Subject: Media cabinet for family living rooms

Hello,

We furnish family homes and need a low media cabinet: two open equipment bays side by side over four drawers. It should suit rooms with traditional red-brown wooden furniture. We would take 600 a year, delivered assembled by a crew of two, so please stay under 85 kg.

The television weighs up to 45 kg, and its feet need a flat area of 1,250 x 350 mm. The top should stand 680 to 840 mm high and sag no more than 3 mm. Overall, keep within 1,600 mm wide and 560 mm deep. Each bay must clear 550 mm wide, 280 mm high and 350 mm deep, and the shelf carries 25 kg. Players run warm, and their leads must get out without anyone drilling holes.

Two drawers hold game boxes, in a space 290 mm wide, 210 mm high and 340 mm deep, up to 15 kg each. The other two hold remotes and leads, up to 5 kg each. At least 70% of a drawer's inside length must come clear of the top's edge. A full drawer should open with 50 N or less.

Children will pull everything open. The cabinet must stand by itself with all four drawers out and loaded and nothing on top. It must also tie to wall studs 400 or 600 mm apart, wherever it stands. People lean on it, so 150 N at the top, from the front or from an end, must not make it sway.

Our rooms are heated in winter and damp in summer. Nothing may split or bind, and wooden floors must not be scratched.

We sell at about €1,900, so it has to leave you for €950 or less. You are cabinetmakers with one router table and a small bench crew, and neither of us wants to pay for press tools.

Regards,
Purchasing

---

**What the cabinet has to survive**

I rate it a little above the brief: 50 kg on the top, 30 kg on the shelf, 20 kg in a large drawer and 7 kg in a small one. The worst cases are:
- all four drawers out and loaded, with a bare top
- 150 N against the top, from the front or from an end
- a year's swelling and shrinking of wide boards, which I take as 1.4% across the grain in maple

**Design decisions**

1. **Large drawers outside, small ones stacked between.** Four drawers in one row would get openings of (1,294 − 3 × 22) / 4 = 307 mm. Less slides and sides, that leaves 251 mm inside, too narrow for the game boxes. Stacking the small ones gives two openings of 387 x 265 mm and two of 476 x 120 mm. A large drawer is then 331 mm wide, 236 mm high and 385 mm long inside.

2. **Open ends with X braces.** Solid ends would be stiff, but would trap heat and leads. Bare open frames would put the push on their corners: 75 N per end x 294 mm / 4 = 5.5 N m on each, and the top rails' tenons are only 18 mm high. A diagonal turns that push into 75 / cos 39.7° = 97 N along a 35 x 16 mm bar. Below the shelf, where nothing needs air, a 6 mm panel closes each end. The backs take the push along the length.

3. **A divider that stops short of the front.** The 22 mm top alone, over 1,294 mm, sags 5 × 441 N × 1,294³ / (384 × 12,000 × 423,000) = 2.5 mm under 45 kg. The divider props it in the middle. It is 220 mm deep, which leaves 214 mm open in front of it for leads between the bays.

4. **Ball slides on all four drawers.** Wooden runners are cheaper to buy, but need fitting by hand. If a third of the 400 mm box has to stay in the case, only about 62% of its inside clears the top. Slides of 350 mm bring out 313 of 385 mm, or 81%. They get 13.1 mm a side, the middle of their 12.7 to 13.5 mm range. All eight are alike, and their stops keep the drawers in.

5. **A heavy lower back.** The case tips about the front edge of its glides. Without drawers it restores about 54 kg × 9.81 × 0.25 m = 132 N m. The open drawers with 54 kg in them take about 71 kg × 9.81 × 0.155 m = 108 N m, which leaves 24 N m. The slides' middle members then lie almost over that edge and hardly count. The lower back is therefore 22 mm MDF, with a 6 mm lip for its screws. A plain 6 mm sheet would weigh about 4 kg less and leave only some 7 N m.

6. **Two straps and thirteen holes.** Pilot holes every 100 mm along the top's rear edge put a strap within 50 mm of any stud behind them.

7. **A top that moves.** Five screws fix its front edge, so the overhang stays put. Four screws in the end rails run in slots with 10 mm of play, and the divider's dowels have the same play in the top. The largest movement in a slot, at the rear dowel, is 383 × 1.4% = 5.4 mm.

8. **Maple where it shows as solid wood, sheet where it is wide.** Stained maple gives the red-brown colour at less cost than a red hardwood. Shelf, floor and panels are plywood; partitions and lower back are veneered MDF. They hold their size between glued rails, where wide solid boards would not.

9. **Posts that hold everything.** They are 48 mm square. Tenons enter two faces, 22 mm deep, and 4.4 mm of wood remains between mortises in the rear posts. The bottom rails' tenons start 23 mm up, clear of the feet's 18 mm deep insert holes.

10. **Bun feet on wide glides.** The buns are 90 mm across. Nylon glides of 45 mm spread the load on the floor. The rear buns stand 21 mm behind the case, which also keeps the top off the wall.

11. **Brass pulls without press tools.** Each large drawer has a swinging bail on 125 mm centres, and each small one a knob. M4 screws hold them from inside.

**How each family is made at 600 a year**

- *Posts:* moulded stock, mortised and grooved on the router. The corners are squared by chisel, so tenons bear on all sides.
- *Rails, uprights, bearers:* sawn and tenoned with a disc cutter. The front frame's tenons are 8 mm in 22 mm stock, with 0.2 mm for glue.
- *X bars:* routed flat, lapped and drilled in a jig; one shape serves all four.
- *Top, divider, drawer fronts:* edge-glued panels, routed on the table with profiles that stock cutters reach.
- *Shelf and floor:* sheet 3 mm over size, rebated round the edge, so its thickness tolerance stays out of the joints.
- *Drawer sides and backs:* edge-glued boards, moulded; one dovetail bit cuts tails and sockets, hence their round ends.
- *Mouldings:* one section per level, routed and mitred.
- *Feet:* turned, grain along the axis.
- *Bails, rosettes, knobs:* investment-cast brass, tumbled and lacquered. The pull posts are turned from bar.

**Bought in**

Slides, screws, washers, dowels, M8 inserts and hanger bolts, glides, strap kits with their wall fixings, and printed cards for the delivery crew (not in the model yet).

**Order of assembly**

1. Glue each X, dowel it between its rails, add panel and bottom rail, then front post, bearer and rear post. Bond in the inserts.
2. Glue the front frame. Add floor, rear bottom rail, partitions, shelf and rear waist rail.
3. Press both ends onto this core, with the top rail between them, and clamp it square.
4. Dowel in the divider and screw on the framed upper back.
5. Glue on the mouldings and screw the top down from below.
6. Glue up the drawers, finish all the woodwork, and fit pulls, slides and drawers.
7. Screw on the lower back while the drawers are in, then add straps and feet, and tie the delivery crew's card to a bail.

**Check against the brief**

- Mass under 85 kg: met, 74 kg.
- Television's area: met, 1,406 x 458 mm flat.
- Top height: met, 760 mm.
- Width and depth: met, 1,444 mm, and 506.5 mm from knobs to rear feet.
- Top sag: 2.5 mm without the divider, but 2.5 × 1.6 = 4 mm with creep, so the 3 mm limit rests on the divider; the shelf's give under it is still to be worked out.
- Bays: met, 636 x 312 x 434 mm each.
- Shelf load of 25 kg: to be tested at 30 kg.
- Heat and leads: leads met through the open ends, 354 x 294 mm less the X, though they show from the side and, between the bays, from the front; heat not shown until the bays are measured with players running.
- Game-box space: met, 331 x 236 x 385 mm.
- Drawer loads of 15 and 5 kg: to be tested at 20 and 7 kg.
- Drawer reach: met, 81%.
- Opening force: to be tested; I expect about 20 N from the slides' detent.
- Standing with all drawers out: met by estimate, with 24 N m left at my higher ratings; to be tested.
- Wall studs: met, within 50 mm.
- Push of 150 N: to be tested.
- Seasonal movement: met for the top by calculation, 5.4 mm against 10 mm of play, if assembled near mid-range moisture, and for the drawers, 253 × 1.4% = 3.5 mm in 12 mm of spare height; the glued joints are to be tested.
- Floor protection: not shown; hard nylon can scratch lacquer over grit, so felt-faced glides must replace it unless a drag test clears it.
- Colour and tooling: met, with stained maple and no press tools.
- Price: not costed; it must be, against the €950 limit, before release. Stained maple, sheet panels, one slide type and cast brass serve it.
- Volume of 600 a year: not shown; router and bench hours, with 32 mortises a cabinet to square, have to be added up.

The main weak spot is a child climbing on loaded, open drawers. About 65 N down on a front then tips the case, so the straps are necessary. They hold nothing until someone screws them to a wall, so each cabinet leaves us with a card tied to a bail that makes this the delivery crew's job: move the straps to the holes nearest two studs and screw both to them, before any drawer is filled. A crew that skips it leaves the risk as it was, so it stays open: the buyer has yet to be asked to refuse any cabinet left untied, and failing that the slides need an interlock. Squaring the mortises also costs bench time.

design.py (build123d, millimetres) builds the pieces and their assembly, and ends with product, the parts list, where each made piece names the folder of its shop programs. Its other words: bodies: what moves as one, the first standing still; joins: how the copies of a body hold; joints: a tree, each at 0 in the pose drawn; after: joints that move first; stops: copies that meet at the end of a range; order: each copy with the way it comes from, and how far; show: about six seconds of the product at work; slack: loose by nature, but captive; carries: the load of its use; yearly: how many are made in a year; spec: the ratings, loads, sizes and flows of such a product. Part 1 of 2:

FILE: design.py
"""Hardwood media console: two open bays with X-braced ends over four drawers, on bun feet."""

from collections import namedtuple
from math import atan2, degrees, radians, sqrt, tan

from build123d import *


# ---------------------------------------------------------------- case
HEIGHT, WIDTH = 760, 1390
DEPTH = 450
POST, FRAME_T = 48, 22
FOOT_H = 52
EASE = 1.5  # radius on the long edges of moulded stock
FIT = 0.2  # room for glue
SLACK = 0.5  # under tenons and behind panels' edges
SHEET_FIT = 0.4  # room for a sheet at its thickest: plywood 6 to EN 315, MDF 22 to EN 622
GROOVE = 8  # how far a panel enters its frame
PLY = 6  # upper back, end panels and drawer bottoms
PLY_GROOVE, PLY_SEAT = PLY + SHEET_FIT, SHEET_FIT / 2  # a panel lies against one wall of its groove
TOP_T, OVERHANG = 22, 27
SHELF_Z, SHELF_T = 404, 15
FLOOR_Z, FLOOR_T = 70, 12
DECK_REBATE = 3  # shelf and floor are sheets so much thicker, rebated to these sizes round the edge
HOUSING = 4  # partitions in floor and shelf
OPEN_Z, OPEN_H, MIDDLE_W = 99, 265, 476  # drawer openings
RAIL_H, TOP_RAIL_H, SILL_H = 25, 22, 18
END_WAIST_H, END_BOTTOM_H, BEARER_H = 72, 64, 45

POST_X, POST_H = (WIDTH - POST) / 2, HEIGHT - TOP_T - FOOT_H
SPAN, END_SPAN = WIDTH - 2 * POST, DEPTH - 2 * POST
UNDER_TOP = HEIGHT - TOP_T
UPRIGHT_X = (MIDDLE_W + FRAME_T) / 2
DEEP_W = (SPAN - MIDDLE_W) / 2 - FRAME_T
DEEP_X, MID_Z = (SPAN - DEEP_W) / 2, OPEN_Z + OPEN_H / 2
SHALLOW_H = (OPEN_H - RAIL_H) / 2
INSIDE_D = DEPTH - PLY - 2 * FRAME_T

# ---------------------------------------------------------------- screws and dowels
PILOT, CLEAR, SINK, PILOT_DEPTH = 2.8, 4.5, 8, 19.5
WASHER_BORE, WIDE_WASHER_D, WIDE_WASHER_T = 4.3, 12, 1  # ISO 7093 M4
TOP_SCREWS_X = (-560, -280, 0, 280, 560)
TOP_SLOTS, TOP_SLOT_IN, TOP_SLOT_PLAY = (-110, 110), 11, 10  # the top moves across its grain
HEAD_SLOT_W, HEAD_SLOT_DEPTH = 13, 8
BACK_SCREWS_X, BACK_SCREWS_Z = (-500, -170, 170, 500), (150, 310)
STILE_SCREWS = (-120, 0, 120)
DOWEL_D, DOWEL_L, DOWEL_IN = 8, 36, 12
PEG_D, PEG_L, PEG_FROM_POST = 6, 24, 16
STRAP_W, STRAP_T, STRAP_CENTRES, STRAP_SCREW_L = 20, 2, 150, 25  # two straps tie the top to a wall
STRAP_X, STRAP_HOLES = 300, range(-600, 601, 100)  # each strap goes to the hole nearest a stud

# ---------------------------------------------------------------- framed back and divider
BACK_T, REBATE_W, REBATE_R = 16, 20, 6
LOWER_BACK_T = 22  # its weight balances the open drawers
STILE_W, BACK_LOW_H, BACK_HIGH_H = 30, 45, 26
PLANK, FIRST_PLANK, PLANKS, VEE = 100, 26, 7, 1.5
DIVIDER_D, DIVIDER_DOWELS = 220, (40, 160)
BAY_H, BACK_Y = UNDER_TOP - SHELF_Z, DEPTH - BACK_T
BACK_W, BACK_H = SPAN + 2 * (REBATE_W - SLACK), BAY_H - SLACK
BACK_SPAN, REBATE_X = BACK_W - 2 * STILE_W, (SPAN + REBATE_W) / 2
STILE_SCREW_IN = BACK_W / 2 - REBATE_X
LOW_SCREW_Z, HIGH_SCREW_Z = BACK_LOW_H / 2, BACK_HIGH_H / 2 + 2  # through the back's rails into the divider

# ---------------------------------------------------------------- rails
TENON, WIDE_TENON, REACH, SHORT_REACH = 8, 16, 22, 15
SHOULDER, LEAD_IN = 4, 1
OVER_INSERT = 23  # a lower shoulder that keeps the bottom rails' mortises clear of the feet's inserts
# Length between shoulders, section, tenon's thickness and reach, shoulders under and over it, height of the underside.
Rail = namedtuple("Rail", "length thick high tenon reach under over z")
TOP_RAIL = Rail(SPAN, FRAME_T, TOP_RAIL_H, TENON, REACH, SHOULDER, 0, UNDER_TOP - TOP_RAIL_H)
WAIST_RAIL = Rail(SPAN, FRAME_T, RAIL_H, TENON, REACH, SHOULDER, SHOULDER, OPEN_Z + OPEN_H)
BOTTOM_RAIL = Rail(SPAN, FRAME_T, OPEN_Z - FOOT_H, TENON, REACH, OVER_INSERT, SHOULDER, FOOT_H)
MIDDLE_RAIL = Rail(MIDDLE_W, FRAME_T, RAIL_H, TENON, SHORT_REACH, SHOULDER, SHOULDER, MID_Z - RAIL_H / 2)
UPRIGHT = Rail(OPEN_H, FRAME_T, FRAME_T, TENON, SHORT_REACH, SHOULDER, SHOULDER, MID_Z)
END_TOP_RAIL = Rail(END_SPAN, POST, TOP_RAIL_H, WIDE_TENON, REACH, SHOULDER, 0, TOP_RAIL.z)
END_WAIST_RAIL = Rail(END_SPAN, POST, END_WAIST_H, WIDE_TENON, REACH, SHOULDER, SHOULDER, SHELF_Z + SILL_H - END_WAIST_H)
END_BOTTOM_RAIL = Rail(END_SPAN, POST, END_BOTTOM_H, WIDE_TENON, REACH, OVER_INSERT, SHOULDER, FOOT_H)
BEARER = Rail(END_SPAN, FRAME_T, BEARER_H, TENON, REACH, SHOULDER, SHOULDER, MID_Z - BEARER_H / 2)
BACK_LOW_RAIL = Rail(BACK_SPAN, BACK_T, BACK_LOW_H, PLY_GROOVE - FIT, GROOVE, 0, 0, SHELF_Z)
BACK_HIGH_RAIL = Rail(BACK_SPAN, BACK_T, BACK_HIGH_H, PLY_GROOVE - FIT, GROOVE, 0, 0, SHELF_Z + BACK_H - BACK_HIGH_H)
DIVIDER_SCREWS_Z = (LOW_SCREW_Z, BACK_H - BACK_HIGH_H + HIGH_SCREW_Z)
BACK_ROWS_Z = (OPEN_Z - RAIL_H / 2, WAIST_RAIL.z + RAIL_H / 2)  # the lower back's screws in the rear rails
FLUSH = (POST - FRAME_T) / 2  # a rail that is flush with one face of a post
PANEL_OUT, PANEL_Z = 15, END_BOTTOM_RAIL.z + END_BOTTOM_RAIL.high - GROOVE
PANEL_H = END_WAIST_RAIL.z + GROOVE - PANEL_Z
TONGUE_R = 6

# ---------------------------------------------------------------- X braces
BAR_W, BAR_T, BRACE_OUT = 35, 16, 8
BRACE_H = END_TOP_RAIL.z - SHELF_Z - SILL_H
BRACE_ANGLE = degrees(atan2(BRACE_H, END_SPAN))
PEG_X = END_SPAN / 2 - PEG_FROM_POST

# ---------------------------------------------------------------- edge profiles
TOP_STEP_IN, STEP_H, NOSE_R = 19, 3, 3
WAIST_W, WAIST_STEP_IN = 14, 10
BASE_W, BASE_H, COVE_R, OVOLO_R, OVOLO_W, OVOLO_Z = 18, 24, 8, 6, 7, 14

# ---------------------------------------------------------------- drawers
LIP, LIP_T, FRONT_T = 6, 10, 20
BEAD_W, BEAD_STEP, BEAD_R = 5, 3, 4
BOX_D, BOX_T, BOTTOM_IN = 400, 15, 6
TAIL_W, TAIL_L, TAIL_IN, TAIL_SLOPE, FIRST_TAIL = 14, 9, 7.5, 14, 14  # half-blind dovetails
SLIDE_L, SLIDE_H, SLIDE_WEB = 350, 45, 1.2  # standard side-mounted ball slide
SLIDE_T = 13.1  # the middle of the side room that such a slide takes, 12.7 to 13.5
CASE_HOLES, BOX_HOLES = (67, 195, 323), (35, 179, 323)  # from the slide's front end
SLIDE_SCREW_L, SLIDE_HEAD_H, SHORT_PILOT = 13, 2.4, 13
# Width of the opening, front, box, the lip below the box, and tails at a corner.
Drawer = namedtuple("Drawer", "opening front_w front_h wide high below tails")
DEEP, SHALLOW = (Drawer(w, w + 2 * LIP, h + 2 * LIP, w - 2 * SLIDE_T, h - 2 * LIP, 2 * LIP, tails)
                 for w, h, tails in ((DEEP_W, OPEN_H, 9), (MIDDLE_W, SHALLOW_H, 4)))
BOX_Y, SIDE_L = FRONT_T - LIP_T, BOX_D - BOX_T
BOX_MIDDLE = BOX_Y + SIDE_L / 2
SHALLOWS_Z = (MID_Z - (RAIL_H + SHALLOW_H) / 2, MID_Z + (RAIL_H + SHALLOW_H) / 2)
SLIDE_Y = BOX_MIDDLE - BOX_HOLES[1]  # just behind the front frame
SLIDE_CASE_Y, SLIDE_BOX_Y = ([SLIDE_Y + y for y in holes] for holes in (CASE_HOLES, BOX_HOLES))

# ---------------------------------------------------------------- feet
BUN_D, BUN_R, NECK_D, GLIDE_T = 90, 21, 70, 2
GLIDE_D = 45
BOLT_D, BOLT_IN, BOLT_OUT, BOLT_PILOT = 8, 35, 15, 6  # M8 hanger bolt
INSERT_D, INSERT_L, INSERT_THREAD = 11, 18, 16  # closed at the top, and set in epoxy on the floor of its hole

# ---------------------------------------------------------------- pulls and knobs
PULL_CENTRES, PULL_Z = 125, 140
WIRE_D, BAIL_W, BAIL_DROP, BAIL_R, CRANK_R = 7, 106, 30, 19, 4
BEAD_PITCH, BEAD_DS = 9, (9.5, 11, 9.5)
GATE_Z = -5  # a flat behind the middle bead, where the sprue is cut off
BALL_D, BALL_Z, STEM_D, FLANGE_D, FLANGE_T = 12, 9, 8, 14, 1.5
PIVOT_D, EYE_D, EYE_DEPTH, END_PLAY = 6, 6.5, 9, 0.6
SWING = 12.5  # degrees past plumb, up or down, at which a bail meets its drawer
SPIGOT_D, SPIGOT_L, SPIGOT_HOLE, SCREW_HOLE = 7, 11, 7.5, 5
THREAD, THREAD_PITCH, THREAD_DEPTH, WASHER_T = 4, 0.7, 11, 0.5  # M4 pull screws on spring washers
ROSETTE_D, ROSETTE_CORE, LOBE_R, ROSETTE_T, RIM_W, DISH, BOSS_D = 45, 39, 7.5, 3, 2.5, 0.8, 18
STUD_D, STUD_L, STUD_OFF = 5, 3, 12  # keeps a rosette upright
KNOB_D, PETAL_R, PETAL_H, CAP_T, BUTTON_D = 31, 5.5, 3.5, 2, 10
KNOB_FOOT_D, KNOB_NECK_D, CAP_Z = 22, 11, 20  # room for the fingers behind the petals

# Which way a screw's head or a hole's mouth faces.
UP, DOWN, FRONT, REAR, LEFT, RIGHT = Rot(), Rot(180, 0, 0), Rot(90, 0, 0), Rot(-90, 0, 0), Rot(0, -90, 0), Rot(0, 90, 0)
STANDING = (Align.CENTER, Align.CENTER, Align.MIN)
SIDES = (-1, 1)


# ================================================================ features that many pieces share
def drill(points, facing, d, depth=None):
    with Locations(*[Pos(p) * facing for p in points]):
        Hole(d / 2, depth)


def countersink(points, facing):
    with Locations(*[Pos(p) * facing for p in points]):
        CounterSinkHole(CLEAR / 2, SINK / 2, counter_sink_angle=90)


def slot(start, end, facing, width, depth):
    """A round-ended slot or groove between two points of a face."""
    start, end = Vector(start), Vector(end)
    with BuildSketch(Plane((start + end) / 2, x_dir=end - start, z_dir=Plane(facing).z_dir)) as mouth:
        SlotCenterToCenter((end - start).length, width)
    extrude(mouth.sketch, -depth, mode=Mode.SUBTRACT)


def stick(length, thick, high, y=0):
    """Moulded stock along x, with eased edges."""
    with BuildSketch(Plane.YZ) as section, Locations((y, high / 2)):
        RectangleRounded(thick, high, EASE)
    extrude(section.sketch, length / 2, both=True)


def rail(r):
    """A rail along x with a tenon at each end; +y is the inside of the case."""
    stick(r.length, r.thick, r.high)
    with Locations((0, 0, r.under)):
        Box(r.length + 2 * r.reach, r.tenon, r.high - r.under - r.over, align=STANDING)


def face_groove(r, top, panel):
    """Groove in a rail's inner face for a level panel."""
    z = top - panel / 2 - r.z
    slot((-r.length / 2, r.thick / 2, z), (r.length / 2, r.thick / 2, z), REAR, panel + FIT, GROOVE + SLACK)


def edge_groove(length, y, z, facing):
    """Groove in an edge for an upright panel."""
    slot((-length / 2, y, z), (length / 2, y, z), facing, PLY_GROOVE, GROOVE + SLACK)


def mortise_size(r):
    return r.high - r.under - r.over + FIT, r.tenon + FIT, r.reach + SLACK


def mortises(places):
    """Square-ended, so that each rail's tenon bears on all four sides; the mouth has a lead-in."""
    for r, mouth in places:
        long, wide, deep = mortise_size(r)
        with BuildSketch(mouth) as walls:
            Rectangle(long, wide)
        extrude(walls.sketch, -deep, mode=Mode.SUBTRACT)
        with BuildSketch(mouth) as lead:
            Rectangle(long + 2 * LEAD_IN, wide + 2 * LEAD_IN)
        extrude(lead.sketch, -LEAD_IN, taper=45, mode=Mode.SUBTRACT)


# ================================================================ posts
def in_post(rails, x, y, facing):
    """Each rail with the mouth of its mortise."""
    return [(r, Plane((x, y, r.z + (r.under + r.high - r.over) / 2 - FOOT_H), (0, 0, 1), Plane(facing).z_dir)) for r in rails]


END_MORTISES = in_post((END_BOTTOM_RAIL, END_WAIST_RAIL, END_TOP_RAIL), 0, POST / 2, REAR) + in_post([BEARER], FLUSH, POST / 2, REAR)
FRONT_MORTISES = in_post((BOTTOM_RAIL, WAIST_RAIL, TOP_RAIL), POST / 2, -FLUSH, RIGHT)
REAR_MORTISES = in_post((BOTTOM_RAIL, WAIST_RAIL), POST / 2, PLY - FLUSH, RIGHT)
PANEL_GROOVE = [(-PANEL_OUT, POST / 2, PANEL_Z - FOOT_H + z) for z in (0, PANEL_H)]
REBATES = [(PLY, -POST), (BACK_T, SHELF_Z - FOOT_H - REBATE_R)]  # depth and lower end: lower back, framed back


def post(long_mortises):
    """The long rails enter its +x face, the end frame its +y face."""
    with BuildSketch() as section:
        RectangleRounded(POST, POST, EASE)
    extrude(section.sketch, POST_H)
    mortises(long_mortises + END_MORTISES)
    slot(*PANEL_GROOVE, REAR, PLY_GROOVE, GROOVE + SLACK)
    drill([(0, 0, 0)], DOWN, INSERT_D + FIT, INSERT_L)


def make_left_front_post():
    with BuildPart() as p:
        post(FRONT_MORTISES)
    return p.part


def make_right_front_post():
    return mirror(make_left_front_post(), Plane.YZ)


def make_right_rear_post():
    with BuildPart() as p:
        post(REAR_MORTISES)
        for depth, low in REBATES:
            with BuildSketch(Plane.XZ.offset(POST / 2)), Locations((POST / 2, low)):
                RectangleRounded(2 * REBATE_W, 2 * POST_H, REBATE_R, align=(Align.CENTER, Align.MIN))
            extrude(amount=-depth, mode=Mode.SUBTRACT)
        x = POST_X - REBATE_X
        drill([(x, PLY - POST / 2, z - FOOT_H) for z in BACK_SCREWS_Z], FRONT, PILOT, PILOT_DEPTH)
        drill([(x, BACK_T - POST / 2, SHELF_Z - FOOT_H + BACK_H / 2 + z) for z in STILE_SCREWS], FRONT, PILOT, PILOT_DEPTH)
    return p.part


def make_left_rear_post():
    return mirror(make_right_rear_post(), Plane.YZ)


# ================================================================ end frames
def make_end_top_rail():
    r = END_TOP_RAIL
    with BuildPart() as p:
        rail(r)
        drill([(s * PEG_X, -BRACE_OUT, 0) for s in SIDES], DOWN, PEG_D, PEG_L / 2 + SLACK)
        for x in TOP_SLOTS:
            ends = [(x + s * TOP_SLOT_PLAY / 2, TOP_SLOT_IN, 0) for s in SIDES]
            slot(*ends, DOWN, HEAD_SLOT_W, HEAD_SLOT_DEPTH)
            slot(*ends, DOWN, CLEAR, r.high)
    return p.part


def make_end_waist_rail():
    r = END_WAIST_RAIL
    with BuildPart() as p:
        rail(r)
        face_groove(r, SHELF_Z, SHELF_T)
        edge_groove(r.length, -PANEL_OUT, 0, DOWN)
        drill([(s * PEG_X, -BRACE_OUT, r.high) for s in SIDES], UP, PEG_D, PEG_L / 2 + SLACK)
    return p.part


def make_end_bottom_rail():
    r = END_BOTTOM_RAIL
    with BuildPart() as p:
        rail(r)
        face_groove(r, FLOOR_Z, FLOOR_T)
        edge_groove(r.length, -PANEL_OUT, r.high, UP)
    return p.part


def make_slide_bearer():
    with BuildPart() as p:
        rail(BEARER)
        drill([(y - DEPTH / 2, FRAME_T / 2, BEARER.high / 2) for y in SLIDE_CASE_Y], REAR, PILOT)
    return p.part


def make_end_panel():
    with BuildPart() as p:
        Box(END_SPAN + 2 * GROOVE, PLY, PANEL_H, align=STANDING)
    return p.part


def make_x_bar():
    """Lies on a diagonal of the opening; its twin is the same bar turned over."""
    with BuildPart() as p:
        with BuildSketch(Plane.YZ):
            RectangleRounded(BAR_W, BAR_T, EASE)
        extrude(amount=END_SPAN, both=True)
        Box(END_SPAN, BRACE_H, 2 * BAR_T, rotation=(0, 0, -BRACE_ANGLE), mode=Mode.INTERSECT)
        with BuildSketch():
            Rectangle(BRACE_H, BAR_W + FIT, rotation=-2 * BRACE_ANGLE)
        extrude(amount=BAR_T, mode=Mode.SUBTRACT)
        with Locations(Rot(0, 0, -BRACE_ANGLE)):
            drill([(s * PEG_X, s * BRACE_H / 2, 0) for s in SIDES], REAR, PEG_D, PEG_L / 2 + SLACK)
    return p.part


# ================================================================ front frame and rear rails
WAIST_MORTISES = [(UPRIGHT, Plane(Pos(s * UPRIGHT_X, 0) * DOWN)) for s in SIDES]
BOTTOM_MORTISES = [(UPRIGHT, Plane(Pos(s * UPRIGHT_X, 0, BOTTOM_RAIL.high))) for s in SIDES]
MIDDLE_MORTISES = [(MIDDLE_RAIL, Plane.XY.offset(UPRIGHT.high))]


def make_top_rail():
    with BuildPart() as p:
        rail(TOP_RAIL)
        countersink([(x, 0, 0) for x in TOP_SCREWS_X], DOWN)
    return p.part


def make_waist_rail():
    with BuildPart() as p:
        rail(WAIST_RAIL)
        mortises(WAIST_MORTISES)
    return p.part


def make_bottom_rail():
    with BuildPart() as p:
        rail(BOTTOM_RAIL)
        face_groove(BOTTOM_RAIL, FLOOR_Z, FLOOR_T)
        mortises(BOTTOM_MORTISES)
    return p.part


def make_upright():
    with BuildPart() as p:
        rail(UPRIGHT)
        mortises(MIDDLE_MORTISES)
    return p.part


def make_middle_rail():
    with BuildPart() as p:
        rail(MIDDLE_RAIL)
    return p.part


def make_rear_waist_rail():
    with BuildPart() as p:
        rail(WAIST_RAIL)
        drill([(x, -FRAME_T / 2, RAIL_H / 2) for x in BACK_SCREWS_X], FRONT, PILOT, PILOT_DEPTH)
    return p.part


def make_rear_bottom_rail():
    with BuildPart() as p:
        rail(BOTTOM_RAIL)
        face_groove(BOTTOM_RAIL, FLOOR_Z, FLOOR_T)
        drill([(x, -FRAME_T / 2, BACK_ROWS_Z[0] - FOOT_H) for x in BACK_SCREWS_X], FRONT, PILOT, PILOT_DEPTH)
    return p.part


# ================================================================ shelf, floor and partitions
TONGUE_W = END_SPAN - 2 * GROOVE
DOWEL_SLOTS = [[(0, BACK_Y - y + s * TOP_SLOT_PLAY / 2, 0) for s in SIDES] for y in DIVIDER_DOWELS]
SHELF_Y, FLOOR_Y = (0, DEPTH - PLY), (FRAME_T - GROOVE, FRAME_T + INSIDE_D + GROOVE)
FIELD_W, FIELD_D = SPAN - FIT, INSIDE_D - FIT  # what the rebates leave; it locates the panel between the rails
PARTITION_Y, PARTITION_Z = FRAME_T + INSIDE_D / 2, FLOOR_Z - HOUSING


def deck(thick, front, rear, housed_z):
    """A rebated level panel with a tongue into each end rail and two housings for the partitions."""
    with BuildSketch() as plan:
        with Locations((0, (front + rear) / 2)):
            Rectangle(SPAN, rear - front)
        with Locations((0, DEPTH / 2)):
            Rectangle(SPAN + 2 * GROOVE, TONGUE_W)
        fillet([v for v in plan.vertices() if abs(v.X) == SPAN / 2 and front < v.Y < rear], TONGUE_R)
    extrude(plan.sketch, -thick)
    with Locations((0, PARTITION_Y, housed_z)):
        Box(FIELD_W, FIELD_D, 2 * DECK_REBATE)
    with Locations([(s * UPRIGHT_X, 0, housed_z) for s in SIDES]):
        Box(FRAME_T + SHEET_FIT, 2 * DEPTH, 2 * HOUSING, mode=Mode.SUBTRACT)


def make_shelf():
    with BuildPart() as p:
        deck(SHELF_T, *SHELF_Y, -SHELF_T)
        drill([(0, BACK_Y - DIVIDER_DOWELS[0], 0)], UP, DOWEL_D, DOWEL_IN)
        slot(*DOWEL_SLOTS[1], UP, DOWEL_D + FIT, DOWEL_IN)  # the divider moves across its grain
    return p.part


def make_floor():
    with BuildPart() as p:
        deck(FLOOR_T, *FLOOR_Y, 0)
    return p.part


def make_partition():
    with BuildPart() as p:
        Box(FRAME_T, INSIDE_D, SHELF_Z - SHELF_T + HOUSING - PARTITION_Z, align=STANDING)
        drill([(FRAME_T / 2, y - PARTITION_Y, z - PARTITION_Z) for y in SLIDE_CASE_Y for z in (MID_Z, *SHALLOWS_Z)], RIGHT, PILOT)
    return p.part


# ================================================================ backs and divider
BACK_PANEL_H = BACK_H - BACK_LOW_H - BACK_HIGH_H + 2 * GROOVE
VEES_X = [s * (FIRST_PLANK + k * PLANK) for s in SIDES for k in range(PLANKS)]

LOWER_BACK_SCREWS = [(x, z) for x in BACK_SCREWS_X for z in BACK_ROWS_Z] + [(s * REBATE_X, z) for s in SIDES for z in BACK_SCREWS_Z]

def make_back_bottom_rail():
    with BuildPart() as p:
        rail(BACK_LOW_RAIL)
        edge_groove(BACK_SPAN + 2 * GROOVE, 0, BACK_LOW_H, UP)
        countersink([(0, -BACK_T / 2, LOW_SCREW_Z)], FRONT)
    return p.part


def make_back_top_rail():
    with BuildPart() as p:
        rail(BACK_HIGH_RAIL)
        edge_groove(BACK_SPAN + 2 * GROOVE, 0, 0, DOWN)
        countersink([(0, -BACK_T / 2, HIGH_SCREW_Z)], FRONT)
    return p.part


def make_back_stile():
    with BuildPart() as p:
        stick(BACK_H, BACK_T, STILE_W)
        edge_groove(BACK_H, 0, STILE_W, UP)
        countersink([(x, -BACK_T / 2, STILE_SCREW_IN) for x in STILE_SCREWS], FRONT)
    return p.part


def make_upper_back():
    with BuildPart() as p:
        Box(BACK_SPAN + 2 * GROOVE, PLY, BACK_PANEL_H, align=STANDING)
        with BuildSketch(), Locations([(x, -PLY / 2) for x in VEES_X]):
            RegularPolygon(VEE, 4)
        extrude(amount=BACK_PANEL_H, mode=Mode.SUBTRACT)
    return p.part


def make_lower_back():  # a thin lip lies on posts and rails, the full thickness stands between them
    with BuildPart() as p:
        Box(BACK_W, PLY, SHELF_Z - FOOT_H, align=STANDING)
        with Locations((0, (PLY - LOWER_BACK_T) / 2, MID_Z - FOOT_H)):
            Box(SPAN - 2 * SLACK, LOWER_BACK_T, OPEN_H - 2 * SLACK)
        countersink([(x, PLY / 2, z - FOOT_H) for x, z in LOWER_BACK_SCREWS], REAR)
    return p.part


def make_divider():
    with BuildPart() as p:
        with BuildSketch():
            RectangleRounded(FRAME_T, DIVIDER_D, EASE, align=(Align.CENTER, Align.MAX))
        extrude(amount=BAY_H)
        for z, facing in ((0, DOWN), (BAY_H, UP)):
            drill([(0, -y, z) for y in DIVIDER_DOWELS], facing, DOWEL_D, DOWEL_L - DOWEL_IN + SLACK)
        drill([(0, 0, z) for z in DIVIDER_SCREWS_Z], REAR, PILOT, PILOT_DEPTH)
    return p.part


# ================================================================ top and mouldings
TOP_W, TOP_D = WIDTH + 2 * OVERHANG, DEPTH + OVERHANG


def thumbnail_arc(high):
    """Radius of a thumbnail edge, and how far in from the nose its centre lies."""
    r = high - STEP_H
    return r, NOSE_R + sqrt(r * (r - 2 * NOSE_R))


def thumbnail(deep, high, step_in):
    """Section of an edge with a round nose at x = 0, a quarter round and a step."""
    r, centre = thumbnail_arc(high)
    with BuildSketch() as section:
        with Locations((centre, 0)):
            Circle(r)
        Rectangle(2 * step_in, high, align=(Align.CENTER, Align.MIN), mode=Mode.INTERSECT)
        with Locations((step_in, 0)):
            Rectangle(deep - step_in, high, align=Align.MIN)
        fillet(section.vertices().sort_by(Axis.X)[0], NOSE_R)
    return section.sketch


def base_section():
    """An ovolo, a fillet and a cove."""
    with BuildSketch() as section:
        Rectangle(OVOLO_W, OVOLO_Z, align=Align.MIN)
        fillet(section.vertices().group_by(Axis.Y)[-1].sort_by(Axis.X)[0], OVOLO_R)
        with Locations((OVOLO_W, 0)):
            Rectangle(BASE_W - OVOLO_W, BASE_H, align=Align.MIN)
        with Locations((OVOLO_W, BASE_H)):
            Circle(COVE_R, mode=Mode.SUBTRACT)
    return section.sketch


def make_top():
    with BuildPart() as p:
        extrude(Plane.XZ.offset(OVERHANG) * Pos(-TOP_W / 2, 0) * thumbnail(TOP_W / 2, TOP_T, TOP_STEP_IN), TOP_D, dir=(0, 1, 0))
        mirror(about=Plane.YZ)
        extrude(Plane.YZ * Pos(-OVERHANG, 0) * thumbnail(TOP_D, TOP_T, TOP_STEP_IN), TOP_W, both=True, mode=Mode.INTERSECT)
        drill([(x, FRAME_T / 2, 0) for x in TOP_SCREWS_X], DOWN, PILOT, PILOT_DEPTH - 1)
        drill([(s * (POST_X - TOP_SLOT_IN), DEPTH / 2 + y, 0) for s in SIDES for y in TOP_SLOTS], DOWN, PILOT, PILOT_DEPTH - 1)
        drill([(x, DEPTH, TOP_T / 2) for x in STRAP_HOLES], REAR, PILOT, STRAP_SCREW_L - STRAP_T)
        for ends in DOWEL_SLOTS:
            slot(*ends, DOWN, DOWEL_D + FIT, DOWEL_IN + SLACK)
    return p.part


def moulding(section, wide, length, mitred):
    """A length along x with its back at y = 0; mitred lists the ends (-1, 1) that are cut at 45 degrees."""
    with BuildPart() as p:
        extrude(Plane.YZ * Pos(-wide, 0) * section, length, both=True)
        for end in SIDES:
            split(bisect_by=Plane((end * length / 2, 0, 0), z_dir=(-end, -(end in mitred), 0)))
    return p.part


def make_front_waist_moulding():
    return moulding(thumbnail(WAIST_W, SHELF_T, WAIST_STEP_IN), WAIST_W, WIDTH, SIDES)


def make_left_waist_moulding():
    return moulding(thumbnail(WAIST_W, SHELF_T, WAIST_STEP_IN), WAIST_W, DEPTH, [1])


def make_right_waist_moulding():
    return mirror(make_left_waist_moulding(), Plane.YZ)


def make_front_base_moulding():
    return moulding(base_section(), BASE_W, WIDTH, SIDES)


def make_left_base_moulding():
    return moulding(base_section(), BASE_W, DEPTH, [1])


def make_right_base_moulding():
    return mirror(make_left_base_moulding(), Plane.YZ)


def make_foot():
    with BuildPart() as p:
        Cylinder(BUN_D / 2, 2 * BUN_R + SLACK, align=STANDING)
        fillet(p.edges().filter_by(GeomType.CIRCLE), BUN_R)
        with Locations((0, 0, BUN_R)):
            Cylinder(NECK_D / 2, FOOT_H - GLIDE_T - BUN_R, align=STANDING)
        drill([(0, 0, FOOT_H - GLIDE_T)], UP, BOLT_PILOT, BOLT_IN + 1)
    return p.part


# ================================================================ drawers
TAIL_REACH = TAIL_L - FIT
TAIL_ROOT = TAIL_W - FIT - 2 * TAIL_L * tan(radians(TAIL_SLOPE))
TAIL_TIP = TAIL_ROOT + 2 * TAIL_REACH * tan(radians(TAIL_SLOPE))


def tail_heights(d):
    return [FIRST_TAIL + k * (d.high - 2 * FIRST_TAIL) / (d.tails - 1) for k in range(d.tails)]


def dovetails(d, tips, width, length, mode):
    """A row of round-backed tails or sockets, narrowing along the normal of tips, whose x axis is the box's outer corner."""
    with BuildSketch(tips) as outline, Locations([(z, 0) for z in tail_heights(d)]):
        SlotCenterToCenter(2 * TAIL_IN, width, rotation=90)
    extrude(outline.sketch, length, taper=TAIL_SLOPE, mode=mode)


def bottom_groove(length):
    slot((-length / 2, 0, FIRST_TAIL), (length / 2, 0, FIRST_TAIL), REAR, PLY_GROOVE, BOTTOM_IN)


def sockets(d):
    """Dovetail sockets and the bottom's groove, in an inner face at y = 0."""
    for s in SIDES:
        dovetails(d, Plane((s * d.wide / 2, -TAIL_L, 0), (0, 0, 1), (0, 1, 0)), TAIL_W, TAIL_L, Mode.SUBTRACT)
    bottom_groove(d.wide)


def front(d):
    """A lipped front with a bead round a raised, bevelled field."""
    middle = (0, d.front_h / 2 - d.below)
    with BuildSketch(Plane.XZ.offset(BOX_Y)) as lip, Locations(middle):
        Rectangle(d.front_w, d.front_h)
    slab = extrude(lip.sketch, LIP_T - BEAD_STEP)
    fillet(slab.edges().group_by(Axis.Y)[0], BEAD_R)
    with BuildSketch(Plane.XZ.offset(FRONT_T - BEAD_STEP)) as field, Locations(middle):
        Rectangle(d.front_w - 2 * BEAD_W, d.front_h - 2 * BEAD_W)
    extrude(field.sketch, BEAD_STEP, taper=45)
    Box(d.wide, BOX_Y, d.high, align=(Align.CENTER, Align.MAX, Align.MIN))
    sockets(d)


def back(d):
    stick(d.wide, BOX_T, d.high, -BOX_T / 2)
    sockets(d)


def side(d):
    """Inner face at y = 0. The tails' round backs seat in the sockets' ends, which sets the box's width."""
    stick(SIDE_L, BOX_T, d.high, -BOX_T / 2)
    for s in SIDES:
        dovetails(d, Plane((s * (SIDE_L / 2 + TAIL_REACH), -BOX_T, 0), (0, 0, 1), (-s, 0, 0)), TAIL_TIP, TAIL_REACH, Mode.ADD)
    split(bisect_by=Plane.XZ.offset(BOX_T), keep=Keep.BOTTOM)
    bottom_groove(SIDE_L + 2 * TAIL_REACH)
    drill([(y - BOX_MIDDLE, -BOX_T, d.high / 2) for y in SLIDE_BOX_Y], FRONT, PILOT, SHORT_PILOT)


def bottom(d):
    with BuildPart() as p:
        Box(d.wide - 2 * (BOX_T - BOTTOM_IN) - SLACK, SIDE_L + 2 * BOTTOM_IN - SLACK, PLY)
    return p.part


KNOB_Z = SHALLOW.front_h / 2 - SHALLOW.below


def make_deep_front():
    with BuildPart() as p:
        front(DEEP)
        pulls = [(s * PULL_CENTRES / 2, -FRONT_T, PULL_Z) for s in SIDES]
        drill(pulls, FRONT, SCREW_HOLE)
        drill(pulls, FRONT, SPIGOT_HOLE, SPIGOT_L - ROSETTE_T + 1)
        drill([(x, y, z + STUD_OFF) for x, y, z in pulls], FRONT, STUD_D + SLACK, STUD_L + 1)
    return p.part


def make_shallow_front():
    with BuildPart() as p:
        front(SHALLOW)
        drill([(0, -FRONT_T, KNOB_Z)], FRONT, SCREW_HOLE)
    return p.part


def make_deep_side():
    with BuildPart() as p:
        side(DEEP)
    return p.part


def make_shallow_side():
    with BuildPart() as p:
        side(SHALLOW)
    return p.part


def make_deep_back():
    with BuildPart() as p:
        back(DEEP)
    return p.part


def make_shallow_back():
    with BuildPart() as p:
        back(SHALLOW)
    return p.part


def make_deep_bottom():
    return bottom(DEEP)


def make_shallow_bottom():
    return bottom(SHALLOW)


# ================================================================ pulls and knobs
def make_rosette():
    with BuildPart() as p:
        with BuildSketch() as flower:
            Circle(ROSETTE_CORE / 2)
            with PolarLocations(ROSETTE_D / 2 - LOBE_R, 6, start_angle=30):
                Circle(LOBE_R)
            fillet(flower.vertices(), LOBE_R)
        extrude(amount=ROSETTE_T)
        fillet(p.edges().group_by(Axis.Z)[-1], RIM_W / 2)
        with BuildSketch(Plane.XY.offset(ROSETTE_T)):
            add(flower.sketch)
            offset(amount=-RIM_W)
            Circle(BOSS_D / 2, mode=Mode.SUBTRACT)
        extrude(amount=-DISH, mode=Mode.SUBTRACT)
        Hole(SPIGOT_HOLE / 2)
        with Locations((0, STUD_OFF, -STUD_L)):
            Cylinder(STUD_D / 2, STUD_L, align=STANDING)
    return p.part


def make_pull_post():
    with BuildPart() as p:
        Cylinder(FLANGE_D / 2, FLANGE_T, align=STANDING)
        Cylinder(STEM_D / 2, BALL_Z, align=STANDING)
        with Locations((0, 0, BALL_Z)):
            Sphere(BALL_D / 2)
        with Locations((0, 0, -SPIGOT_L)):
            Cylinder(SPIGOT_D / 2, SPIGOT_L, align=STANDING)
        drill([(0, 0, -SPIGOT_L)], DOWN, THREAD, THREAD_DEPTH)
        drill([(-BALL_D / 2, 0, BALL_Z)], LEFT, EYE_D, EYE_DEPTH)
    return p.part


def make_bail():
    """Hangs along -y from its pivots on the x axis."""
    shoulder, tip = BAIL_W / 2 + CRANK_R, (PULL_CENTRES - BALL_D) / 2 + EYE_DEPTH - END_PLAY
    with BuildPart() as p:
        with BuildLine() as path:
            RadiusArc((shoulder, 0), (BAIL_W / 2, -CRANK_R), -CRANK_R)
            FilletPolyline((BAIL_W / 2, -CRANK_R), (BAIL_W / 2, -BAIL_DROP), (0, -BAIL_DROP), radius=BAIL_R)
        with BuildSketch(Plane.YZ.offset(shoulder)):
            Circle(WIRE_D / 2)
        sweep(path=path.wire())
        with BuildSketch(Plane.YZ.offset(shoulder)):
            Circle(PIVOT_D / 2)
        extrude(amount=tip - shoulder)
        mirror(about=Plane.YZ)
        for k, d in enumerate(BEAD_DS, -1):
            with Locations((k * BEAD_PITCH, -BAIL_DROP)):
                Sphere(d / 2)
        split(bisect_by=Plane.XY.offset(GATE_Z))
    return p.part


def make_knob():
    with BuildPart() as p:
        with BuildSketch(Plane.XZ):
            with BuildLine():
                rim = KNOB_D / 2 - PETAL_R
                Polyline((KNOB_FOOT_D / 2, CAP_T), (KNOB_FOOT_D / 2, 0), (0, 0), (0, CAP_Z + CAP_T), (rim, CAP_Z + CAP_T), (rim, CAP_Z))
                ThreePointArc((rim, CAP_Z), (KNOB_NECK_D / 2, (CAP_Z + CAP_T) / 2), (KNOB_FOOT_D / 2, CAP_T))
            make_face()
        revolve(axis=Axis.Z)
        with Locations((0, 0, CAP_Z)):
            add(dome(BUTTON_D / 2, PETAL_H))
            with PolarLocations(rim, 6, start_angle=30):
                add(dome(PETAL_R, PETAL_H))
        drill([(0, 0, 0)], DOWN, THREAD, THREAD_DEPTH)
    return p.part


def dome(radius, high):
    """A petal or the button of the knob."""
    with BuildPart() as p:
        Cylinder(radius, CAP_T + high, align=STANDING)
        fillet(p.edges().sort_by(Axis.Z)[-1], high)
    return p.part


# ================================================================ bought parts
def make_wood_screw(length, d=4):
    with BuildPart() as p:
        with BuildSketch(Plane.XZ):
            Polygon((0, 0), (0, -length), (d / 2, 1.2 * d - length), (d / 2, -d / 2), (d, 0), align=None)
        revolve(axis=Axis.Z)
    return p.part


def make_pan_screw(d, length, head_h, point):
    with BuildPart() as p:
        with BuildSketch(Plane.XZ):
            Polygon((0, -length), (0.4, -length), (d / 2, point - length), (d / 2, 0), (4, 0), (4, 2), (2.5, head_h), (0, head_h), align=None)
        revolve(axis=Axis.Z)
    return p.part


def make_round(d, length, bore=0):
    """Dowels, washers, hanger bolts and glides."""
    with BuildPart() as p:
        Cylinder(d / 2, length, align=STANDING)
        if bore:
            Hole(bore / 2)
    return p.part


def make_insert():
    with BuildPart() as p:
        Cylinder(INSERT_D / 2, INSERT_L, align=STANDING)
        drill([(0, 0, 0)], DOWN, BOLT_D, INSERT_THREAD)
    return p.part


def make_wall_strap():
    with BuildPart() as p:
        with BuildSketch(), Locations((0, STRAP_CENTRES / 2)):
            SlotCenterToCenter(STRAP_CENTRES, STRAP_W, rotation=90)
        extrude(amount=STRAP_T)
        with Locations((0, 0), (0, STRAP_CENTRES)):
            Hole(CLEAR / 2)
    return p.part


def pair(d):
    """Where a drawer's two slides stand."""
    return [turn * Pos(-d.opening / 2, 0) for turn in (UP, Rot(0, 180, 0))]


def slide_member(x_from, x_to, high, web_x, flange, holes, hole_d):
    """One channel of the slide; x runs from the case to the drawer."""
    with BuildPart() as p:
        with BuildSketch(Plane.XZ.offset(-SLIDE_Y)):
            with Locations((x_from, 0)):
                Rectangle(x_to - x_from, high, align=(Align.MIN, Align.CENTER))
                Rectangle(x_to - x_from, high - 2 * flange, align=(Align.MIN, Align.CENTER), mode=Mode.SUBTRACT)
            with Locations((web_x, 0)):
                Rectangle(SLIDE_WEB, high, align=(Align.MIN, Align.CENTER))
        extrude(amount=-SLIDE_L)
        drill([(0, y, 0) for y in holes], RIGHT, hole_d)
    return p.part


def make_outer_member():
    return slide_member(0, 10, SLIDE_H, 0, SLIDE_WEB, SLIDE_CASE_Y, CLEAR)


def make_middle_members(d):
    """Those of one pair of slides, with their ball cages; the holes pass a screwdriver."""
    member = slide_member(1.3, 11, SLIDE_H - 2 * SLIDE_WEB - 0.2, 5.5, 8, SLIDE_CASE_Y, 10)
    return Compound([at * member.solid() for at in pair(d)])


def make_inner_member():
    return slide_member(6.8, SLIDE_T, SLIDE_H - 2 * SLIDE_WEB - 16.4, SLIDE_T - SLIDE_WEB, SLIDE_WEB, SLIDE_BOX_Y, CLEAR)


# ================================================================ where things stand
INWARD = [Rot(0, 0, -90), Rot(0, 0, 90)]  # turns +y to the inside, on the left and on the right
TURNED = Rot(0, 0, 180)
ENDS = [Pos(s * POST_X, DEPTH / 2) * turn for s, turn in zip(SIDES, INWARD)]
FRONT_FRAME, REAR_FRAME = Pos(0, FRAME_T / 2), Pos(0, DEPTH - PLY - FRAME_T / 2) * TURNED
BACK_FRAME = Pos(0, DEPTH - BACK_T / 2) * TURNED
STILES = [BACK_FRAME * Pos(s * BACK_W / 2, 0, SHELF_Z + BACK_H / 2) * Rot(0, -s * 90, 0) for s in SIDES]
CORNERS = [Pos(s * POST_X, y) for y in (POST / 2, DEPTH - POST / 2) for s in SIDES]
DEEPS = [Pos(s * DEEP_X, 0, OPEN_Z + LIP) for s in SIDES]
SHALLOWS = [Pos(0, 0, z - SHALLOW.high / 2) for z in SHALLOWS_Z]
DEEP_PAIRS, SHALLOW_PAIRS = [Pos(s * DEEP_X, 0, MID_Z) for s in SIDES], [Pos(0, 0, z) for z in SHALLOWS_Z]
SLIDES = [middle * at for d, middles in ((DEEP, DEEP_PAIRS), (SHALLOW, SHALLOW_PAIRS)) for middle in middles for at in pair(d)]
PULLS = [at * Pos(s * PULL_CENTRES / 2, -LIP_T, PULL_Z) * FRONT for at in DEEPS for s in SIDES]
KNOBS = [at * Pos(0, -LIP_T, KNOB_Z) * FRONT for at in SHALLOWS]
BAILS = [at * Pos(0, -LIP_T - ROSETTE_T - BALL_Z, PULL_Z) * FRONT for at in DEEPS]
SLOTS = [end * Pos(x, TOP_SLOT_IN, END_TOP_RAIL.z + HEAD_SLOT_DEPTH) * DOWN for end in ENDS for x in TOP_SLOTS]
STRAPS = [Pos(s * STRAP_X, DEPTH, HEIGHT - TOP_T / 2) * REAR for s in SIDES]
INSIDE_FRONT = Pos(0, 0, -FRONT_T) * DOWN
FRONT_AT, BACK_AT, BOTTOM_AT = Pos(0, BOX_Y), Pos(0, BOX_Y + SIDE_L) * TURNED, Pos(0, BOX_MIDDLE, FIRST_TAIL - PLY_SEAT)


def sides_at(d):
    return [Pos(s * (d.wide / 2 - BOX_T), BOX_MIDDLE) * turn for s, turn in zip(SIDES, INWARD)]


def each(part, places, *within):
    """A copy at each place, or at each of the spots within each place."""
    return [place * spot * part for place in places for spot in within or [Pos()]]


if __name__ == "__main__":
    short_screw, long_screw = make_pan_screw(4, SLIDE_SCREW_L, SLIDE_HEAD_H, 3), make_wood_screw(35)
    wide_washer = make_round(WIDE_WASHER_D, WIDE_WASHER_T, WASHER_BORE)
    assembly = Compound(children=[
        CORNERS[0] * Pos(0, 0, FOOT_H) * make_left_front_post(),  # Left front post-1
        CORNERS[1] * Pos(0, 0, FOOT_H) * make_right_front_post(),  # Right front post-1
        CORNERS[2] * Pos(0, 0, FOOT_H) * TURNED * make_left_rear_post(),  # Left rear post-1
        CORNERS[3] * Pos(0, 0, FOOT_H) * TURNED * make_right_rear_post(),  # Right rear post-1
        *each(make_end_top_rail(), ENDS, Pos(0, 0, END_TOP_RAIL.z)),  # End top rail
        *each(make_end_waist_rail(), ENDS, Pos(0, 0, END_WAIST_RAIL.z)),  # End waist rail

        *each(make_end_bottom_rail(), ENDS, Pos(0, 0, END_BOTTOM_RAIL.z)),  # End bottom rail

        *each(make_slide_bearer(), [Pos(s * (POST_X - FLUSH), DEPTH / 2, BEARER.z) * INWARD[1] for s in SIDES]),  # Slide bearer
        *each(make_end_panel(), ENDS, Pos(0, -PANEL_OUT - PLY_SEAT, PANEL_Z)),  # End panel
        *each(make_x_bar(), ENDS, *[Pos(0, -BRACE_OUT, END_TOP_RAIL.z - BRACE_H / 2) * turn * FRONT * Rot(0, 0, BRACE_ANGLE) for turn in (UP, TURNED)]),  # X bar
        *each(make_round(PEG_D, PEG_L), ENDS, *[Pos(s * PEG_X, -BRACE_OUT, z - PEG_L / 2) for z in (SHELF_Z + SILL_H, END_TOP_RAIL.z) for s in SIDES]),  # Brace dowel
        FRONT_FRAME * Pos(0, 0, TOP_RAIL.z) * make_top_rail(),  # Top rail-1
        FRONT_FRAME * Pos(0, 0, WAIST_RAIL.z) * make_waist_rail(),  # Waist rail-1
        FRONT_FRAME * Pos(0, 0, BOTTOM_RAIL.z) * make_bottom_rail(),  # Bottom rail-1
        FRONT_FRAME * Pos(0, 0, MIDDLE_RAIL.z) * make_middle_rail(),  # Middle rail-1
        *each(make_upright(), [FRONT_FRAME * Pos(s * (UPRIGHT_X + FRAME_T / 2), 0, MID_Z) * Rot(0, -s * 90, 0) for s in SIDES]),  # Upright
        REAR_FRAME * Pos(0, 0, WAIST_RAIL.z) * make_rear_waist_rail(),  # Rear waist rail-1
        REAR_FRAME * Pos(0, 0, BOTTOM_RAIL.z) * make_rear_bottom_rail(),  # Rear bottom rail-1
        Pos(0, 0, FLOOR_Z) * make_floor(),  # Floor-1
        Pos(0, 0, SHELF_Z) * make_shelf(),  # Shelf-1
        *each(make_partition(), [Pos(s * UPRIGHT_X, PARTITION_Y, PARTITION_Z) for s in SIDES]),  # Partition
        Pos(0, BACK_Y, SHELF_Z) * make_divider(),  # Divider-1
        *each(make_round(DOWEL_D, DOWEL_L), [Pos(0, BACK_Y - y, z) for z in (SHELF_Z - DOWEL_IN, UNDER_TOP + DOWEL_IN - DOWEL_L) for y in DIVIDER_DOWELS]),  # Divider dowel
        BACK_FRAME * Pos(0, 0, BACK_LOW_RAIL.z) * make_back_bottom_rail(),  # Back bottom rail-1
        BACK_FRAME * Pos(0, 0, BACK_HIGH_RAIL.z) * make_back_top_rail(),  # Back top rail-1
        *each(make_back_stile(), STILES),  # Back stile
        Pos(0, DEPTH - BACK_T / 2 - PLY_SEAT, SHELF_Z + BACK_LOW_H - GROOVE) * make_upper_back(),  # Upper back-1
        *each(long_screw, STILES, *[Pos(x, -BACK_T / 2, STILE_SCREW_IN) * FRONT for x in STILE_SCREWS]),  # Frame screw
        *each(long_screw, [Pos(0, DEPTH, SHELF_Z + z) * REAR for z in DIVIDER_SCREWS_Z]),  # Frame screw
        Pos(0, DEPTH - PLY / 2, FOOT_H) * make_lower_back(),  # Lower back-1
        *each(make_wood_screw(25), [Pos(x, DEPTH, z) * REAR for x, z in LOWER_BACK_SCREWS]),  # Back screw
        *each(make_wall_strap(), STRAPS),  # Wall strap
        *each(make_pan_screw(4.2, STRAP_SCREW_L, 3.5, 3.4), STRAPS, Pos(0, 0, STRAP_T + WIDE_WASHER_T)),  # Strap screw
        Pos(0, 0, UNDER_TOP) * make_top(),  # Top-1
        *each(make_wood_screw(40), [FRONT_FRAME * Pos(x, 0, TOP_RAIL.z) * DOWN for x in TOP_SCREWS_X]),  # Top screw
        *each(make_pan_screw(4.2, 32, 3.5, 3.4), SLOTS, Pos(0, 0, WIDE_WASHER_T)),  # Slot screw
        *each(wide_washer, SLOTS + [at * Pos(0, 0, STRAP_T) for at in STRAPS]),  # Wide washer
        Pos(0, 0, SHELF_Z - SHELF_T) * make_front_waist_moulding(),  # Front waist moulding-1
        ENDS[0] * Pos(0, -POST / 2, SHELF_Z - SHELF_T) * make_left_waist_moulding(),  # Left waist moulding-1
        ENDS[1] * Pos(0, -POST / 2, SHELF_Z - SHELF_T) * make_right_waist_moulding(),  # Right waist moulding-1
        Pos(0, 0, FOOT_H) * make_front_base_moulding(),  # Front base moulding-1
        ENDS[0] * Pos(0, -POST / 2, FOOT_H) * make_left_base_moulding(),  # Left base moulding-1
        ENDS[1] * Pos(0, -POST / 2, FOOT_H) * make_right_base_moulding(),  # Right base moulding-1
        *each(make_foot(), CORNERS, Pos(0, 0, GLIDE_T)),  # Foot
        *each(make_round(BOLT_D, BOLT_IN + BOLT_OUT), CORNERS, Pos(0, 0, FOOT_H - BOLT_IN)),  # Hanger bolt
        *each(make_insert(), CORNERS, Pos(0, 0, FOOT_H)),  # Insert
        *each(make_round(GLIDE_D, GLIDE_T), CORNERS),  # Glide
        *each(make_deep_front(), DEEPS, FRONT_AT),  # Deep front
        *each(make_deep_side(), DEEPS, *sides_at(DEEP)),  # Deep side
        *each(make_deep_back(), DEEPS, BACK_AT),  # Deep back
        *each(make_deep_bottom(), DEEPS, BOTTOM_AT),  # Deep bottom
        *each(make_shallow_front(), SHALLOWS, FRONT_AT),  # Shallow front
        *each(make_shallow_side(), SHALLOWS, *sides_at(SHALLOW)),  # Shallow side
        *each(make_shallow_back(), SHALLOWS, BACK_AT),  # Shallow back
        *each(make_shallow_bottom(), SHALLOWS, BOTTOM_AT),  # Shallow bottom
        *each(make_outer_member(), SLIDES),  # Slide outer
        *each(make_middle_members(DEEP), DEEP_PAIRS),  # Slide middles
        *each(make_middle_members(SHALLOW), SHALLOW_PAIRS),  # Shallow slide middles
        *each(make_inner_member(), SLIDES),  # Slide inner
        *each(short_screw, SLIDES, *[Pos(SLIDE_WEB, y) * RIGHT for y in SLIDE_CASE_Y]),  # Slide screw
        *each(short_screw, SLIDES, *[Pos(SLIDE_T - SLIDE_WEB, y) * LEFT for y in SLIDE_BOX_Y]),  # Drawer screw
        *each(make_rosette(), PULLS),  # Rosette
        *each(make_pull_post(), [at * turn for at, turn in zip(PULLS, 2 * [TURNED, UP])], Pos(0, 0, ROSETTE_T)),  # Pull post
        *each(make_bail(), BAILS),  # Bail
        *each(make_knob(), KNOBS),  # Knob
        *each(make_round(9, WASHER_T, WASHER_BORE), PULLS + KNOBS, INSIDE_FRONT),  # Spring washer
        *each(make_pan_screw(THREAD, 20, 3.1, 0.5), PULLS, INSIDE_FRONT * Pos(0, 0, WASHER_T)),  # Pull screw
        *each(make_pan_screw(THREAD, 30, 3.1, 0.5), KNOBS, INSIDE_FRONT * Pos(0, 0, WASHER_T)),  # Knob screw
    ])


# ================================================================ the product
def copies(name, count=1, lot=0):
    """The names of one lot of copies: copies("Runner", 3, 1) is Runner-4 to Runner-6."""
    return [f"{name}-{lot * count + k + 1}" for k in range(count)]


def made(material, finish, *names, **more):
    return {name: {"folder": name.lower().replace(" ", "_"), "material": material, "finish": finish, **more} for name in names}


def glue(first, *others):
    return [[first, other, "glue"] for other in others]


def put(names, way=None, travel=60):
    return {"put": [names] if isinstance(names, str) else names, **({"from": way, "travel": travel} if way else {})}


def thread(male, d, pitch, start, end):
    return {"male": male, "d": d, "pitch": pitch, "from": [0, 0, start], "to": [0, 0, end]}


ABOVE, BELOW, AHEAD, BEHIND = [0, 0, 1], [0, 0, -1], [0, -1, 0], [0, 1, 0]
WEST, EAST = [-1, 0, 0], [1, 0, 0]
HANDS = ("Left", "Right")
DRAWERS = ("left", "right", "lower", "upper")
MIDDLES = copies("Slide middles", 2) + copies("Shallow slide middles", 2)
HALF = SLIDE_L / 2  # the stroke of each of a slide's two moving members
STAIN = "mahogany"  # the colour only: maple and maple veneer, stained red-brown and varnished after gluing
BALL_SLIDE = {"bought": f"full-extension ball-bearing drawer slide {SLIDE_L} mm with hold-in detent and release lever, 45 kg a pair", "material": "steel DC01", "finish": "zinc steel"}
SLIDE_SCREW = {"bought": f"low-head wood screw 4 x {SLIDE_SCREW_L} for drawer slides", "material": "steel", "finish": "zinc steel",
               "threads": [thread(True, 4, -1.8, 0, -SLIDE_SCREW_L)]}


def end_joins(i):
    n, hand, bars, pegs = i + 1, HANDS[i], copies("X bar", 2, i), copies("Brace dowel", 4, i)
    rails = [f"{name}-{n}" for name in ("End top rail", "End waist rail", "End bottom rail", "Slide bearer")]
    posts = [f"{hand} front post-1", f"{hand} rear post-1"]
    return [*glue(posts[0], *rails, "Top rail-1", "Waist rail-1", "Bottom rail-1"),
            *glue(posts[1], *rails, "Rear waist rail-1", "Rear bottom rail-1"),
            *glue(bars[0], bars[1], pegs[0], pegs[3]), *glue(bars[1], pegs[1], pegs[2]),
            *glue(rails[0], *pegs[2:]), *glue(rails[1], *pegs[:2], "Shelf-1"), *glue(rails[2], "Floor-1"),
            *glue(posts[0], f"Insert-{n}"), *glue(posts[1], f"Insert-{n + 2}"),
            *glue(f"End panel-{n}", *posts, *rails[1:3]),
            *glue(f"{hand} waist moulding-1", rails[1], *posts), *glue(f"{hand} base moulding-1", rails[2], *posts),
            *[join for level in ("waist", "base") for join in glue(f"Front {level} moulding-1", posts[0], f"{hand} {level} moulding-1")],
            *glue(f"Upright-{n}", "Waist rail-1", "Bottom rail-1", "Middle rail-1"),
            *glue(f"Partition-{n}", f"Upright-{n}", "Floor-1", "Shelf-1"),
            *glue(f"Back stile-{n}", "Back bottom rail-1", "Back top rail-1")]


def end_steps(i):
    n, hand, bars, pegs = i + 1, HANDS[i], copies("X bar", 2, i), copies("Brace dowel", 4, i)
    return {"group": f"{hand} end", "steps": [
        put(bars[0]), put(bars[1], (WEST, EAST)[i], 20), put(pegs[:2], BELOW), put(pegs[2:], ABOVE),
        put(f"End waist rail-{n}", BELOW), put(f"End top rail-{n}", ABOVE), put(f"End panel-{n}", BELOW),
        put(f"End bottom rail-{n}", BELOW), put(f"{hand} front post-1", AHEAD), put(f"Slide bearer-{n}", BEHIND),
        put(f"{hand} rear post-1", BEHIND), put([f"Insert-{n}", f"Insert-{n + 2}"], BELOW)]}


def box_joins(kind, i):
    return [join for s in copies(f"{kind} side", 2, i) for join in glue(s, f"{kind} front-{i + 1}", f"{kind} back-{i + 1}")]


def box_steps(kind, i):
    left, right = copies(f"{kind} side", 2, i)
    return [put(f"{kind} front-{i + 1}"), put(f"{kind} bottom-{i + 1}", BEHIND), put(f"{kind} back-{i + 1}", BEHIND), put(left, WEST), put(right, EAST)]


def box(kind, i):
    return [name for step in box_steps(kind, i) for name in step["put"]]


def inner_steps(k):
    """The inner members of drawer k's slides."""
    return [step for j, way in enumerate((WEST, EAST)) for step in (put(f"Slide inner-{2 * k + j + 1}", way), put(copies("Drawer screw", 3, 2 * k + j), way))]
